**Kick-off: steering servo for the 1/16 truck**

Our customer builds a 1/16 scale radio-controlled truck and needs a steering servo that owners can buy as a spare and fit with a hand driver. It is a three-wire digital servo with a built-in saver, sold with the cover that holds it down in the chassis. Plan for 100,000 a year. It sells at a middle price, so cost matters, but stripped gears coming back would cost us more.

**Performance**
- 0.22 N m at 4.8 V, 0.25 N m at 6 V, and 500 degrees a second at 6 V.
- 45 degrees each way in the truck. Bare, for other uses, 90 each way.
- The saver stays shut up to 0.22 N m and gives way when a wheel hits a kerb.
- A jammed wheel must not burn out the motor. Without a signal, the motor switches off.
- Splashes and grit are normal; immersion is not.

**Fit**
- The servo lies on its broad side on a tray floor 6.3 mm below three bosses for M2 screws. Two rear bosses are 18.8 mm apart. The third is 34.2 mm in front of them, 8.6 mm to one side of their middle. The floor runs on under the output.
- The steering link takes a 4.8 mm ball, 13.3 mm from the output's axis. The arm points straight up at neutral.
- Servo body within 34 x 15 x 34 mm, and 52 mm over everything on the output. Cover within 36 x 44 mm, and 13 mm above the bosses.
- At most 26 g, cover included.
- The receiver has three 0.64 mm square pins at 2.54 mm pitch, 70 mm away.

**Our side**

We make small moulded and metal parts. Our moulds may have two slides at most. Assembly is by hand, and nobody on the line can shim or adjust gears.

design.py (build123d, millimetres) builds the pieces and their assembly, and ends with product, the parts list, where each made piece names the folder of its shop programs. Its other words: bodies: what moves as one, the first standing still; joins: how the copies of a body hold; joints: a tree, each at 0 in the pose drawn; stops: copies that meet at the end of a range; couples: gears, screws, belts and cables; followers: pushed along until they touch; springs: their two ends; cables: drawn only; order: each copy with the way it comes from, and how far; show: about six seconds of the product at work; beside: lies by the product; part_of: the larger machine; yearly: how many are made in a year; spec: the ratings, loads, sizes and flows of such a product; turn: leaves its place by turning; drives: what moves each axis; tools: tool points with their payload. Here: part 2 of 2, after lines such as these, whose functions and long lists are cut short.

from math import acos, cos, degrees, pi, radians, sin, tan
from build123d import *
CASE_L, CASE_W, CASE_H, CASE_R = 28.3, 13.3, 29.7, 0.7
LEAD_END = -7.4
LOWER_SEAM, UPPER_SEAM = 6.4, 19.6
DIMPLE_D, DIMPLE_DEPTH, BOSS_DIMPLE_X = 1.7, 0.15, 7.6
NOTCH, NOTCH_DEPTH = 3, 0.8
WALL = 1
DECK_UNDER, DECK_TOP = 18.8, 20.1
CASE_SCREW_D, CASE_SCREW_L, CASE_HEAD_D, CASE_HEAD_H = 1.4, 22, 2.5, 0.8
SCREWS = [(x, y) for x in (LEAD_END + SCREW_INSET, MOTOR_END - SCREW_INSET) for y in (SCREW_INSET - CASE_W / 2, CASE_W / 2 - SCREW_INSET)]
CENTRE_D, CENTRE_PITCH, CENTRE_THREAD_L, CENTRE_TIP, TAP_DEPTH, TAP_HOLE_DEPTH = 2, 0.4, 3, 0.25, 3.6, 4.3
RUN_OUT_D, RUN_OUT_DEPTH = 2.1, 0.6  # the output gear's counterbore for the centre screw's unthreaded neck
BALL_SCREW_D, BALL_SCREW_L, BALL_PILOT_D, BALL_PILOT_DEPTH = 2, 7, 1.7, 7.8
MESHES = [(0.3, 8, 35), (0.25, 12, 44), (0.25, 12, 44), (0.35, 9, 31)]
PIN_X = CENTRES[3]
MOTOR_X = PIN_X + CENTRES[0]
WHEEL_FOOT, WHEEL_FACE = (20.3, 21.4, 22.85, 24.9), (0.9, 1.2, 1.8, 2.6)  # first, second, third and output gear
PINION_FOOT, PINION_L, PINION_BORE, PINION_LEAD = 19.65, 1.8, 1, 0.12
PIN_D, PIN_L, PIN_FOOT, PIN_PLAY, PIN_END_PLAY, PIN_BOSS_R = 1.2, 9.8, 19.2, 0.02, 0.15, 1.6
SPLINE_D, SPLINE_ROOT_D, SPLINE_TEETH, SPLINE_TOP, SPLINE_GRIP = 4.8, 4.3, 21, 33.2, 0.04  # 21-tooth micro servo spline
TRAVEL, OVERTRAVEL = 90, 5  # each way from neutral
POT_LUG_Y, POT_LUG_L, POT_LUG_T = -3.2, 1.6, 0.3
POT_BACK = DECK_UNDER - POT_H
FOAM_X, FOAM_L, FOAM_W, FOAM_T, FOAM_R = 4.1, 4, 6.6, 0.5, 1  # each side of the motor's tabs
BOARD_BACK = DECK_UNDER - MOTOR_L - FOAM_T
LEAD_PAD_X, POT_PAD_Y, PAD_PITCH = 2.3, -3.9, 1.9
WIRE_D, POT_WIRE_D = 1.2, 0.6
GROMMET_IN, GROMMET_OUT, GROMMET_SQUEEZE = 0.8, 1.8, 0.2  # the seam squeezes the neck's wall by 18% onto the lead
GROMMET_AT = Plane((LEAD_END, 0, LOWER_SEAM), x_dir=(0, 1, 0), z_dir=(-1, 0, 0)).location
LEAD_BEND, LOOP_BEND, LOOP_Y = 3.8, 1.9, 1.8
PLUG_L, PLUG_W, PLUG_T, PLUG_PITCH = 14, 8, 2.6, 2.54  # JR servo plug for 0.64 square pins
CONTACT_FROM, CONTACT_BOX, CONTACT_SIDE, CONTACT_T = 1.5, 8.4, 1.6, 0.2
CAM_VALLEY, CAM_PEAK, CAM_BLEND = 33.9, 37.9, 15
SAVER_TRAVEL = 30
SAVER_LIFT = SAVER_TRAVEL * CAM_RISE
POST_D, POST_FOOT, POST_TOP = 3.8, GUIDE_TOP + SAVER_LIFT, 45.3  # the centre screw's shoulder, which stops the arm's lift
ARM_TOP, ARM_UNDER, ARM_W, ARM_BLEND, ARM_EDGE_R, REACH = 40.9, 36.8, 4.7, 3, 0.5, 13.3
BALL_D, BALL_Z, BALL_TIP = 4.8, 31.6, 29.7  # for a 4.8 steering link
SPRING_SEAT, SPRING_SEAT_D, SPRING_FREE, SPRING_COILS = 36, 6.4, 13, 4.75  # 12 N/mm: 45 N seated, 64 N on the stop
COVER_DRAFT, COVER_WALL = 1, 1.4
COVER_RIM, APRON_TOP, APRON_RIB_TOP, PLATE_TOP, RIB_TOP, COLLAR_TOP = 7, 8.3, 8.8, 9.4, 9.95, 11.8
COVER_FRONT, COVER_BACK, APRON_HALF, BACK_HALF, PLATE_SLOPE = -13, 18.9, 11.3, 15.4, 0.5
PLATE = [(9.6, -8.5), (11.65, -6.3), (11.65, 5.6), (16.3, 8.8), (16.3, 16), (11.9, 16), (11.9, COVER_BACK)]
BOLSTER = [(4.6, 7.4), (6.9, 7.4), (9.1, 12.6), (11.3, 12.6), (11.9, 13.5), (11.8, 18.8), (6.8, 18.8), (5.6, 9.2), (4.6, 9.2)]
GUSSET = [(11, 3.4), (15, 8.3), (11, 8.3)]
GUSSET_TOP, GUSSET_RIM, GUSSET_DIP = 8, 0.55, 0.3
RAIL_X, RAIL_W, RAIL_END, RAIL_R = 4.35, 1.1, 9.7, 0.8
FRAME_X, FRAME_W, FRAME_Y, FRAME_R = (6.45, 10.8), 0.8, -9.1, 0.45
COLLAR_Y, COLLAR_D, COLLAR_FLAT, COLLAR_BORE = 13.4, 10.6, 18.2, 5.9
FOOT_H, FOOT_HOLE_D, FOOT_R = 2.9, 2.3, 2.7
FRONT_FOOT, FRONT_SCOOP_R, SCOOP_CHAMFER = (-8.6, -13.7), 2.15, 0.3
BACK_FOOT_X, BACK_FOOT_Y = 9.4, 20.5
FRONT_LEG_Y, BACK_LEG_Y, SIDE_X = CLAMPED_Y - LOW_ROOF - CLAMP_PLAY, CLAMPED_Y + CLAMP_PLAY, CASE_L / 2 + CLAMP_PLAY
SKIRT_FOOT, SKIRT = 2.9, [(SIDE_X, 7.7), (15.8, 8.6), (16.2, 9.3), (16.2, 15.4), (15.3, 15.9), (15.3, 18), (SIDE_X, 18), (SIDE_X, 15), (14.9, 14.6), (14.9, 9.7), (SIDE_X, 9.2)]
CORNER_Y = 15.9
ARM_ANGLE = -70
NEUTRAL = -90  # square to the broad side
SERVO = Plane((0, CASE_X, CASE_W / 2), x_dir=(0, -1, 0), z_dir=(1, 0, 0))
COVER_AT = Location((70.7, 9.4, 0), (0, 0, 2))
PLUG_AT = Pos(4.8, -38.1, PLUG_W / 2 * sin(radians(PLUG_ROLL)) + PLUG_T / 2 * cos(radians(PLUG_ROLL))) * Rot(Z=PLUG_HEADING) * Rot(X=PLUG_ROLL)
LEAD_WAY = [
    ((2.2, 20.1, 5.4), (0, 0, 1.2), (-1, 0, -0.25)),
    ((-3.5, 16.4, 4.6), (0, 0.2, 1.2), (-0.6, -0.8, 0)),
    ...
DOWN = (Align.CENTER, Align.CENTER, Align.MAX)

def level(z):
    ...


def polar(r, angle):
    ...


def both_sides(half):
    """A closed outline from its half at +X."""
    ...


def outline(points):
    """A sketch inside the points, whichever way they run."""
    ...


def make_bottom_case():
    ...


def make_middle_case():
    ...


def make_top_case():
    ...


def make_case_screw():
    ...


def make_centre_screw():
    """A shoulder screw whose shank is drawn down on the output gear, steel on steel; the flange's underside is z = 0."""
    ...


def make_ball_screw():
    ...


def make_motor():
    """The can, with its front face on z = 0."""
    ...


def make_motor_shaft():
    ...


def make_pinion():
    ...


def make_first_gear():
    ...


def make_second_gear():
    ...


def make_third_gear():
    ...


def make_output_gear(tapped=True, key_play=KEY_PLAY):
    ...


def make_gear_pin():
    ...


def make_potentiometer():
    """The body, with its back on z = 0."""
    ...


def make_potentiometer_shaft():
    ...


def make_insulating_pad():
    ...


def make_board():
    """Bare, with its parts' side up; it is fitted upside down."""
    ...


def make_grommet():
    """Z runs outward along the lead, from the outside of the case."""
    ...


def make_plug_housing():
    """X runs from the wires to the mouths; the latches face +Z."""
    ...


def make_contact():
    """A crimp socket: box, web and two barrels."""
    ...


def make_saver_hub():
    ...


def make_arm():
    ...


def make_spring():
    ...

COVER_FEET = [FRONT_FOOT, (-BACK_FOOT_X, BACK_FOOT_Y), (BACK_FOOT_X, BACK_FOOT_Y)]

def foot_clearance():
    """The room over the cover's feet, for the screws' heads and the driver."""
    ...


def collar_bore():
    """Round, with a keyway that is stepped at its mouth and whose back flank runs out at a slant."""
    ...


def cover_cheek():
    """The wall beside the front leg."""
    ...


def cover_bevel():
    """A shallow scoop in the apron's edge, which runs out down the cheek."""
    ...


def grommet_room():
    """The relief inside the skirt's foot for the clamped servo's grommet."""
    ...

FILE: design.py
def make_cover():
    with BuildSketch() as plan:
        add(outline(both_sides(PLATE)))
        fillet([v for v in plan.vertices() if abs(v.X) > BACK_HALF], 0.8)
    plate = plan.sketch
    with BuildPart() as part:
        with BuildSketch(level(COVER_RIM)):
            add(plate)
        extrude(amount=PLATE_TOP - COVER_RIM)
        draft(part.faces().sort_by(Axis.Z)[1:-1], level(COVER_RIM), COVER_DRAFT)
        chamfer(part.faces().sort_by(Axis.Z)[-1].edges(), 0.3)
        with BuildSketch(Plane.YZ):
            add(outline([(PLATE[0][1], APRON_TOP), (PLATE[0][1] + PLATE_SLOPE, PLATE_TOP), (PLATE[0][1], PLATE_TOP)]))
        extrude(amount=APRON_HALF, both=True, mode=Mode.SUBTRACT)
        # apron in front, low corners behind, gussets at the wings
        with BuildSketch(level(COVER_RIM)):
            with Locations((0, COVER_FRONT)):
                RectangleRounded(2 * APRON_HALF, 8, 0.4, align=(Align.CENTER, Align.MIN))
        extrude(amount=APRON_TOP - COVER_RIM, taper=COVER_DRAFT)
        with BuildSketch(level(COVER_RIM)):
            with Locations((0, COVER_BACK)):
                RectangleRounded(2 * BACK_HALF, 5, 0.6, align=(Align.CENTER, Align.MAX))
        extrude(amount=APRON_TOP - COVER_RIM, taper=COVER_DRAFT)
        for side in (-1, 1):
            gusset = outline([(side * x, y) for x, y in GUSSET])
            with BuildSketch(level(COVER_RIM)):
                add(gusset)
            extrude(amount=GUSSET_TOP - COVER_RIM, taper=COVER_DRAFT)
            with BuildSketch(level(GUSSET_TOP)):
                add(gusset)
                offset(amount=-GUSSET_RIM)
                add(plate, mode=Mode.SUBTRACT)
            extrude(amount=-GUSSET_DIP, mode=Mode.SUBTRACT)
        # frames and rails on the apron
        front = COVER_FRONT + 0.2
        with BuildSketch(level(APRON_TOP)) as frames:
            for side in (-1, 1):
                for x, width in ((RAIL_X, RAIL_W), *((x, FRAME_W) for x in FRAME_X)):
                    with Locations((side * x, front)):
                        Rectangle(width, PLATE[1][1] - front, align=(Align.CENTER, Align.MIN))
                add(outline([(side * x, y) for x, y in ((FRAME_X[0] - 0.8, FRAME_Y), (FRAME_X[1], FRAME_Y), (FRAME_X[1], PLATE[1][1]), (FRAME_X[0] - 0.8, PLATE[1][1]))]))
            fillet([v for v in frames.vertices() if abs(v.Y - FRAME_Y) < 0.01 and FRAME_X[0] < abs(v.X) < FRAME_X[1]], FRAME_R)
        extrude(amount=APRON_RIB_TOP - APRON_TOP)
        # rails and bolsters on the plate
        with BuildSketch(Plane.YZ.offset(RAIL_X), Plane.YZ.offset(-RAIL_X)):
            add(outline([(PLATE[0][1] - 1.3, APRON_RIB_TOP - 0.1), (RAIL_END - 1, APRON_RIB_TOP - 0.1), (RAIL_END - 1, RIB_TOP), (PLATE[0][1], RIB_TOP)]))
        extrude(amount=RAIL_W / 2, both=True)
        with BuildSketch(level(PLATE_TOP - 0.4)):
            with Locations((0, RAIL_END)):
                RectangleRounded(2 * RAIL_X + RAIL_W, RAIL_END, RAIL_R, align=(Align.CENTER, Align.MAX))
            with Locations((0, RAIL_END - RAIL_W)):
                RectangleRounded(2 * RAIL_X - RAIL_W, RAIL_END, RAIL_R, align=(Align.CENTER, Align.MAX), mode=Mode.SUBTRACT)
        extrude(amount=RIB_TOP - PLATE_TOP + 0.4)
        with BuildSketch(level(PLATE_TOP - 0.4)):
            for side in (-1, 1):
                add(outline([(side * x, y) for x, y in BOLSTER]))
        extrude(amount=RIB_TOP - PLATE_TOP + 0.3, taper=COVER_DRAFT)
        # collar
        with BuildSketch(level(PLATE_TOP)):
            with Locations((0, COLLAR_Y)):
                Circle(COLLAR_D / 2)
            with Locations((0, COLLAR_FLAT)):
                Rectangle(COLLAR_D, 2, align=(Align.CENTER, Align.MIN), mode=Mode.SUBTRACT)
        extrude(amount=COLLAR_TOP - PLATE_TOP, taper=COVER_DRAFT)
        add(collar_bore(), mode=Mode.SUBTRACT)
        chamfer(part.faces().sort_by(Axis.Z)[-1].edges(), 0.2)
        with Locations((0, 0, PLATE_TOP)):
            Cone(DIMPLE_D / 2 - 0.3, DIMPLE_D / 2, 0.4, align=DOWN, mode=Mode.SUBTRACT)
        # the plate is cored out from below, but not over the rear legs
        with BuildSketch(level(COVER_RIM)):
            add(outline(both_sides(PLATE)))
            offset(amount=-COVER_WALL - 0.1, kind=Kind.INTERSECTION)
            with Locations((-BACK_FOOT_X, BACK_LEG_Y), (BACK_FOOT_X, BACK_LEG_Y)):
                Rectangle(2 * FOOT_R, FOOT_R, align=(Align.CENTER, Align.MIN), mode=Mode.SUBTRACT)
        extrude(amount=PLATE_TOP - COVER_WALL - COVER_RIM, mode=Mode.SUBTRACT)
        # back wall with its corner, side skirt, cheek, legs and feet
        with BuildSketch(level(COVER_RIM)):
            with Locations((0, COVER_BACK)):
                RectangleRounded(2 * BACK_HALF, COVER_WALL, 0.6, align=(Align.CENTER, Align.MAX))
            with Locations((-BACK_HALF, COVER_BACK)):
                RectangleRounded(BACK_HALF - SIDE_X, COVER_BACK - CORNER_Y, 0.5, align=(Align.MIN, Align.MAX))
        extrude(amount=SKIRT_FOOT - COVER_RIM, taper=COVER_DRAFT)
        with BuildSketch(level(COVER_RIM)):
            add(outline(SKIRT))
        extrude(amount=SKIRT_FOOT - COVER_RIM, taper=COVER_DRAFT)
        add(grommet_room(), mode=Mode.SUBTRACT)
        add(cover_cheek())
        add(cover_bevel(), mode=Mode.SUBTRACT)
        with BuildSketch(level(COVER_RIM)):
            with Locations((FRONT_FOOT[0], COVER_FRONT)):
                RectangleRounded(2 * FOOT_R, FRONT_LEG_Y - COVER_FRONT, 0.4, align=(Align.CENTER, Align.MIN))
            with Locations((-BACK_FOOT_X, COVER_BACK), (BACK_FOOT_X, COVER_BACK)):
                Rectangle(2 * FOOT_R, COVER_BACK - BACK_LEG_Y, align=(Align.CENTER, Align.MAX))
        extrude(amount=-COVER_RIM, taper=COVER_DRAFT)
        with BuildSketch(level(FOOT_H)):
            with Locations(*COVER_FEET):
                Circle(FOOT_R)
        extrude(amount=-FOOT_H, taper=COVER_DRAFT)
        add(foot_clearance(), mode=Mode.SUBTRACT)
        with Locations(*((x, y, FOOT_H) for x, y in COVER_FEET)):
            Hole(FOOT_HOLE_D / 2, FOOT_H)
    return part.part


def servo(x, y, z):
    """A point of the servo's frame in the product's."""
    return list(SERVO.from_local_coords((x, y, z)))


def along(x, y, z):
    return list(SERVO.x_dir * x + SERVO.y_dir * y + SERVO.z_dir * z)


def seat(x=0, y=0, z=0, turn=0, flip=False):
    return SERVO.location * Pos(x, y, z) * Rot(Z=turn) * Rot(X=180 * flip)


def meshed(mesh, wheel_angle, toward):
    """The pinion's angle at which its teeth lie in the wheel's gaps; toward: the way from wheel to pinion."""
    _, small, large = MESHES[mesh]
    return (toward + 180 + (180 - large * (wheel_angle - toward)) / small) % 360


THIRD_ANGLE = meshed(3, ARM_ANGLE, 0)
SECOND_ANGLE = meshed(2, THIRD_ANGLE, 180)
FIRST_ANGLE = meshed(1, SECOND_ANGLE, 0)
PINION_ANGLE = meshed(0, FIRST_ANGLE, 0)
CASE_SCREWS = [f"Case screw-{k + 1}" for k in range(len(SCREWS))]
CONTACTS = ["Contact-1", "Contact-2", "Contact-3"]
PADS = ["Insulating pad-1", "Insulating pad-2"]

if __name__ == "__main__":
    case_screw, pad, contact = make_case_screw(), make_insulating_pad(), make_contact()
    assembly = Compound(children=[
        seat() * make_middle_case(),  # Middle case-1
        seat() * make_top_case(),  # Top case-1
        seat() * make_bottom_case(),  # Bottom case-1
        *[seat(x, y, NOTCH_DEPTH, flip=True) * case_screw for x, y in SCREWS],  # Case screw
        seat(MOTOR_X, 0, DECK_UNDER) * make_motor(),  # Motor-1
        seat(MOTOR_X, 0, DECK_UNDER) * make_motor_shaft(),  # Motor shaft-1
        seat(MOTOR_X, 0, PINION_FOOT, PINION_ANGLE) * make_pinion(),  # Pinion-1
        seat(PIN_X, 0, PIN_FOOT) * make_gear_pin(),  # Gear pin-1
        seat(PIN_X, 0, WHEEL_FOOT[0], FIRST_ANGLE) * make_first_gear(),  # First gear-1
        seat(0, 0, WHEEL_FOOT[1], SECOND_ANGLE) * make_second_gear(),  # Second gear-1
        seat(PIN_X, 0, WHEEL_FOOT[2], THIRD_ANGLE) * make_third_gear(),  # Third gear-1
        seat(0, 0, WHEEL_FOOT[3], ARM_ANGLE) * make_output_gear(),  # Output gear-1
        seat(0, 0, POT_BACK) * make_potentiometer(),  # Potentiometer-1
        seat(0, 0, POT_BACK, ARM_ANGLE) * make_potentiometer_shaft(),  # Potentiometer shaft-1
        *[seat(MOTOR_X + side * FOAM_X, 0, BOARD_BACK) * pad for side in (-1, 1)],  # Insulating pad
        seat(0, 0, BOARD_BACK, flip=True) * make_board(),  # Board-1
        seat() * GROMMET_AT * make_grommet(),  # Grommet-1
        seat(turn=ARM_ANGLE) * make_saver_hub(),  # Saver hub-1
        seat(turn=ARM_ANGLE) * make_arm(),  # Arm-1
        seat(*polar(REACH, ARM_ANGLE), BALL_TIP, flip=True) * make_ball_screw(),  # Ball screw-1
        seat(0, 0, SPRING_SEAT) * make_spring(),  # Saver spring-1
        seat(0, 0, POST_TOP) * make_centre_screw(),  # Centre screw-1
        PLUG_AT * make_plug_housing(),  # Plug housing-1
        *[PLUG_AT * Pos(0, k * PLUG_PITCH, 0) * contact for k in (-1, 0, 1)],  # Contact
        COVER_AT * make_cover(),  # Cover-1
    ])


def lead(core):
    """A core of the lead from its pad on the board to its contact: -1 brown, 0 red, 1 yellow."""
    y, plug_way = -core * WIRE_D, list(Plane(PLUG_AT).x_dir)
    crest, mouth = Vector(LEAD_PAD_X - LEAD_BEND, y, BOARD_BACK + LEAD_BEND), Vector(LEAD_END + WALL + GROMMET_IN, y, LOWER_SEAM)
    fall = mouth - crest
    points = [
        [servo(LEAD_PAD_X, -core * PAD_PITCH, BOARD_BACK), along(0, 0, 1)],
        [servo(*crest), along(-1, 0, 0)],
        [servo(*(crest + fall / 2)), along(fall.X, 0, 2 * fall.Z)],
        [servo(*mouth), along(-1, 0, 0)],
        [servo(LEAD_END - GROMMET_OUT, y, LOWER_SEAM), along(-1, 0, 0)],
    ]
    points += [[[at + core * step for at, step in zip(middle, across)], list(way)] for middle, across, way in LEAD_WAY]
    points += [[list((PLUG_AT * Pos(x, core * PLUG_PITCH, 0)).position), plug_way] for x in (0, CONTACT_FROM + 2.2)]
    return [["case", *point] for point in points]


def sensor_wire(k):
    """From a lug of the potentiometer to its pad, in a loop over the lead: 21 long, so that the board can lie beside the open case."""
    high = POT_BACK - POT_LUG_L + POT_WIRE_D
    low = high - 2 * LOOP_BEND
    way = [
        (POT_LUG_Y + POT_LUG_T / 2, high, (1, 0)), (LOOP_Y, high, (1, 0)), (LOOP_Y + LOOP_BEND, high - LOOP_BEND, (0, -1)), (LOOP_Y, low, (-1, 0)),
        (POT_PAD_Y + LOOP_BEND, low, (-1, 0)), (POT_PAD_Y, low - LOOP_BEND, (0, -1)), (POT_PAD_Y, BOARD_BACK, (0, -1)),
    ]
    return [["case", servo(k * PAD_PITCH, y, z), along(0, *heading)] for y, z, heading in way]


SHAFT, BACK = along(0, 0, 1), along(0, 0, -1)
POSE = ARM_ANGLE - NEUTRAL
BALL = servo(*polar(REACH, ARM_ANGLE), BALL_Z)
CASE_BLACK = "#38343a plastic"
GEAR_STEEL = "case-hardening steel 16MnCr5"
MOTOR = "brushed DC motor N20 12 x 10 x 15 with knurled shaft, 6 V, 1.3 A and 2.2 mN m stalled, 22000 rpm"
POTENTIOMETER = "servo potentiometer 5 kohm linear, 220 degrees, hardened 1.4 shaft with flat"
PLUG = "JR servo plug, 3 poles, 2.54 pitch, 3 A"


def tapping(d, pitch, length):
    return [{"male": True, "d": d, "pitch": pitch, "from": [0, 0, 0], "to": [0, 0, -length]}]


product = {
    "name": "Three-wire digital steering servo with saver and hold-down cover",
    "yearly": 100000,
    "part_of": "1/16 scale radio-controlled truck",
    "pieces": {
        "Middle case": {"folder": "middle_case", "material": "PA6-GF30", "finish": CASE_BLACK},
        "Top case": {"folder": "top_case", "material": "PA6-GF30", "finish": CASE_BLACK},
        "Bottom case": {"folder": "bottom_case", "material": "PA6-GF30", "finish": CASE_BLACK},
        "Case screw": {"bought": "pan head tapping screw 1.4 x 22, cross recess", "material": "steel", "finish": "blackened steel", "grams": 0.28, "threads": tapping(CASE_SCREW_D, -0.45, CASE_SCREW_L)},
        "Motor": {"bought": MOTOR, "material": "steel", "finish": "zinc steel", "grams": 4.9},
        "Motor shaft": {"bought": MOTOR, "material": "steel", "finish": "steel", "grams": 0.1},
        "Pinion": {"folder": "pinion", "material": "brass C360", "finish": "brass"},
        "Gear pin": {"bought": "hardened and ground needle roller 1.2 x 9.8", "material": "bearing steel 100Cr6", "finish": "steel", "grams": 0.09},
        "First gear": {"folder": "first_gear", "material": GEAR_STEEL, "finish": "steel"},
        "Second gear": {"folder": "second_gear", "material": GEAR_STEEL, "finish": "steel"},
        "Third gear": {"folder": "third_gear", "material": GEAR_STEEL, "finish": "steel"},
        "Output gear": {"folder": "output_gear", "material": GEAR_STEEL, "finish": "blackened steel",
                        "threads": [{"male": False, "d": CENTRE_D, "pitch": CENTRE_PITCH, "from": [0, 0, SPLINE_TOP - WHEEL_FOOT[3] - RUN_OUT_DEPTH], "to": [0, 0, SPLINE_TOP - WHEEL_FOOT[3] - TAP_DEPTH]}]},
        "Potentiometer": {"bought": POTENTIOMETER, "material": "PBT-GF30", "finish": "green plastic", "grams": 0.6},
        "Potentiometer shaft": {"bought": POTENTIOMETER, "material": "steel", "finish": "steel", "grams": 0.2},
        "Insulating pad": {"folder": "insulating_pad", "material": "foam", "finish": "dark grey foam"},
        "Board": {"folder": "board", "material": "FR4", "finish": "green"},
        "Grommet": {"folder": "grommet", "material": "silicone", "finish": "white silicone"},
        "Saver hub": {"folder": "saver_hub", "material": "acetal (POM)", "finish": "#2c292e plastic"},
        "Arm": {"folder": "arm", "material": "PA6-GF30", "finish": CASE_BLACK},
        "Ball screw": {"bought": "flat head tapping screw 2 x 7, cross recess", "material": "steel", "finish": "nickel", "grams": 0.2, "threads": tapping(BALL_SCREW_D, -0.6, BALL_SCREW_L)},
        "Saver spring": {"folder": "saver_spring", "material": "spring steel", "finish": "nickel"},
        "Centre screw": {"folder": "centre_screw", "material": "bolt steel 23MnB4", "finish": "blackened steel",
                         "threads": [{"male": True, "d": CENTRE_D, "pitch": CENTRE_PITCH, "from": [0, 0, SPLINE_TOP - POST_TOP - CENTRE_PITCH], "to": [0, 0, SPLINE_TOP - POST_TOP - CENTRE_THREAD_L]}]},
        "Plug housing": {"bought": PLUG, "material": "PA6", "finish": "#262328 plastic", "grams": 0.2},
        "Contact": {"bought": PLUG, "material": "phosphor bronze", "finish": "gold", "grams": 0.07},
        "Cover": {"folder": "cover", "material": "PA6", "finish": "#434047 plastic"},
    },
    "bodies": {
        "case": ["Middle case-1"],
        "output": ["Output gear-1", "Potentiometer shaft-1", "Saver hub-1", "Centre screw-1", "Saver spring-1"],
        "arm": ["Arm-1", "Ball screw-1"],
        "third gear": ["Third gear-1"],
        "second gear": ["Second gear-1"],
        "first gear": ["First gear-1"],
        "rotor": ["Motor shaft-1", "Pinion-1"],
    },
    "joins": [
        ["Pinion-1", "Motor shaft-1", "press"],
        ["Motor-1", "Middle case-1", "glue"],
        ["Potentiometer-1", "Middle case-1", "snap"],  # behind two hooks, and tight between four ribs
        ["Saver hub-1", "Output gear-1", "press"],
        *([pad, "Motor-1", "glue"] for pad in PADS),
        ["Board-1", "Motor-1", "solder"],
    ],
    "joints": [
        {"name": "steer", "type": "hinge", "on": "case", "moves": "output", "at": servo(0, 0, CASE_H), "axis": SHAFT, "range": [-TRAVEL - POSE, TRAVEL - POSE]},
        # Dry (friction 0.2 on cam and spring), the saver passes 5.1 N mm for each newton of its spring: it stays shut to 0.23 N m and meets its stop at 0.33
        {"name": "saver", "type": "turn-slide", "on": "output", "moves": "arm", "at": servo(0, 0, CAM_PEAK), "axis": SHAFT,
         "range": {"turn": [-SAVER_TRAVEL, SAVER_TRAVEL], "slide": [0, SAVER_LIFT]}},
        {"name": "third gear", "type": "hinge", "on": "case", "moves": "third gear", "at": servo(PIN_X, 0, WHEEL_FOOT[2]), "axis": SHAFT},
        {"name": "second gear", "type": "hinge", "on": "case", "moves": "second gear", "at": servo(0, 0, WHEEL_FOOT[1]), "axis": SHAFT},
        {"name": "first gear", "type": "hinge", "on": "case", "moves": "first gear", "at": servo(PIN_X, 0, WHEEL_FOOT[0]), "axis": SHAFT},
        {"name": "rotor", "type": "hinge", "on": "case", "moves": "rotor", "at": servo(MOTOR_X, 0, DECK_UNDER), "axis": SHAFT},
    ],
    "stops": [{"joint": "saver.slide", "at": SAVER_LIFT, "between": ["Arm-1", "Centre screw-1"]}],
    "couples": [
        {"follows": "third gear", "drive": "steer", "ratio": -MESHES[3][2] / MESHES[3][1], "between": ["Third gear-1", "Output gear-1"]},
        {"follows": "second gear", "drive": "third gear", "ratio": -MESHES[2][2] / MESHES[2][1], "between": ["Second gear-1", "Third gear-1"]},
        {"follows": "first gear", "drive": "second gear", "ratio": -MESHES[1][2] / MESHES[1][1], "between": ["First gear-1", "Second gear-1"]},
        {"follows": "rotor", "drive": "first gear", "ratio": -MESHES[0][2] / MESHES[0][1], "between": ["Pinion-1", "First gear-1"]},
    ],
    "followers": [{"joint": "saver.slide", "between": ["Arm-1", "Saver hub-1"], "toward": -1}],
    "springs": [{"copy": "Saver spring-1", "from": ["arm", servo(0, 0, SPRING_SEAT)], "to": ["output", servo(0, 0, POST_TOP)]}],
    # Through 203:1 at 90% a mesh the motor stalls at 0.23 N m on 4.8 V and 0.29 on 6 V.
    "drives": [{"joint": "steer", "by": ["Motor-1", "Motor shaft-1"], "rated": 0.22, "peak": 0.25, "speed": 500, "brake": False}],
    # the push at the ball when stalled on 4.8 V; the saver is still shut
    "tools": [{"on": "Arm-1", "at": BALL, "payload_kg": 1.7}],
    # Rails: VBAT, 4.8 to 6 V from the truck's receiver by the red and brown cores (26 AWG), 1.3 A stalled; +4V0 from regulator U2, 5 mA.
    # Motor: H-bridge Q1 to Q4 (12 A), its tabs soldered into the board. Potentiometer: +4V0, ground and the converter of controller U1, by three wires.
    # Command: pulses on the yellow core to U1, which switches the bridge off when they stop. It also sums its own drive over time, and after 3 s of heavy load
    # holds the duty to 40%, 1.25 W in a stalled winding, whether the output has arrived or not. A servo has no brake, stop button or fan.
    "cables": [
        *({"d": WIRE_D, "finish": colour, "through": lead(core)} for core, colour in ((-1, "#8a5546 plastic"), (0, "#e04428 plastic"), (1, "#f7c20e plastic"))),
        *({"d": POT_WIRE_D, "finish": colour, "through": sensor_wire(k)} for k, colour in ((-1, "red plastic"), (0, "white plastic"), (1, "black plastic"))),
    ],
    "order": [
        {"put": ["Middle case-1"]},
        {"group": "motor", "steps": [{"put": ["Motor-1", "Motor shaft-1"]}, {"put": ["Pinion-1"], "from": SHAFT, "travel": 5}, {"put": PADS, "from": BACK, "travel": 5}]},
        {"put": ["@motor"], "from": BACK, "travel": 20},
        # Potentiometer, board and lead (through its grommet, with its plug on) are soldered together on the bench; the plug is listed late
        # The potentiometer goes in with the board hanging beside the case; the board is then laid on its posts, and the motor's two tabs are soldered from outside.
        {"put": ["Potentiometer-1", "Potentiometer shaft-1"], "from": BACK, "travel": 26},
        {"put": ["Board-1", "Grommet-1"], "from": BACK, "travel": 8},
        # teeth, pin, shaft and journal are greased as they go in
        {"put": ["Gear pin-1"], "from": SHAFT, "travel": 10},
        {"put": ["First gear-1"], "from": SHAFT, "travel": 12},
        {"put": ["Second gear-1"], "from": SHAFT, "travel": 12},
        {"put": ["Third gear-1"], "from": SHAFT, "travel": 12},
        {"put": ["Output gear-1"], "from": SHAFT, "travel": 12},
        {"put": ["Top case-1"], "from": SHAFT, "travel": 16},
        {"put": ["Bottom case-1"], "from": BACK, "travel": 10},
        {"put": CASE_SCREWS, "from": BACK, "travel": 25},
        {"put": ["Saver hub-1"], "from": SHAFT, "travel": 6},
        {"group": "arm", "steps": [{"put": ["Arm-1"]}, {"put": ["Ball screw-1"], "from": BACK, "travel": 10}]},
        {"put": ["@arm"], "from": SHAFT, "travel": 18},
        {"put": ["Saver spring-1"], "from": SHAFT, "travel": 10},
        # Centre screw, thread lock: a dry patch of medium strength that comes on the screw; tightened to 0.12 N m
        {"put": ["Centre screw-1"], "from": SHAFT, "travel": 20},
        {"put": ["Plug housing-1", *CONTACTS], "from": [0, 0, 1], "travel": 10},
        {"put": ["Cover-1"], "from": [0, 0, 1], "travel": 15},
    ],
    "show": [
        {"move": {"steer": 45 - POSE}, "seconds": 0.6},
        {"move": {"steer": -45 - POSE}, "seconds": 0.9},
        {"move": {"steer": TRAVEL - POSE}, "seconds": 1.1},
        {"move": {"steer": -TRAVEL - POSE}, "seconds": 1.3},
        {"move": {"steer": 0}, "seconds": 0.8},
        {"move": {"saver.turn": SAVER_TRAVEL}, "seconds": 0.4},
        {"move": {"saver.turn": -SAVER_TRAVEL}, "seconds": 0.7},
        {"move": {"saver.turn": 0}, "seconds": 0.3},
    ],
    "beside": ["Cover-1"],
    "spec": {"grams": 22, "volts": 6, "watts": 8, "loads": [{"joint": "steer", "newton_metres": 0.29}, {"on": "Arm-1", "newtons": 22, "way": along(*polar(1, ARM_ANGLE + 90), 0), "at": BALL}]},
}
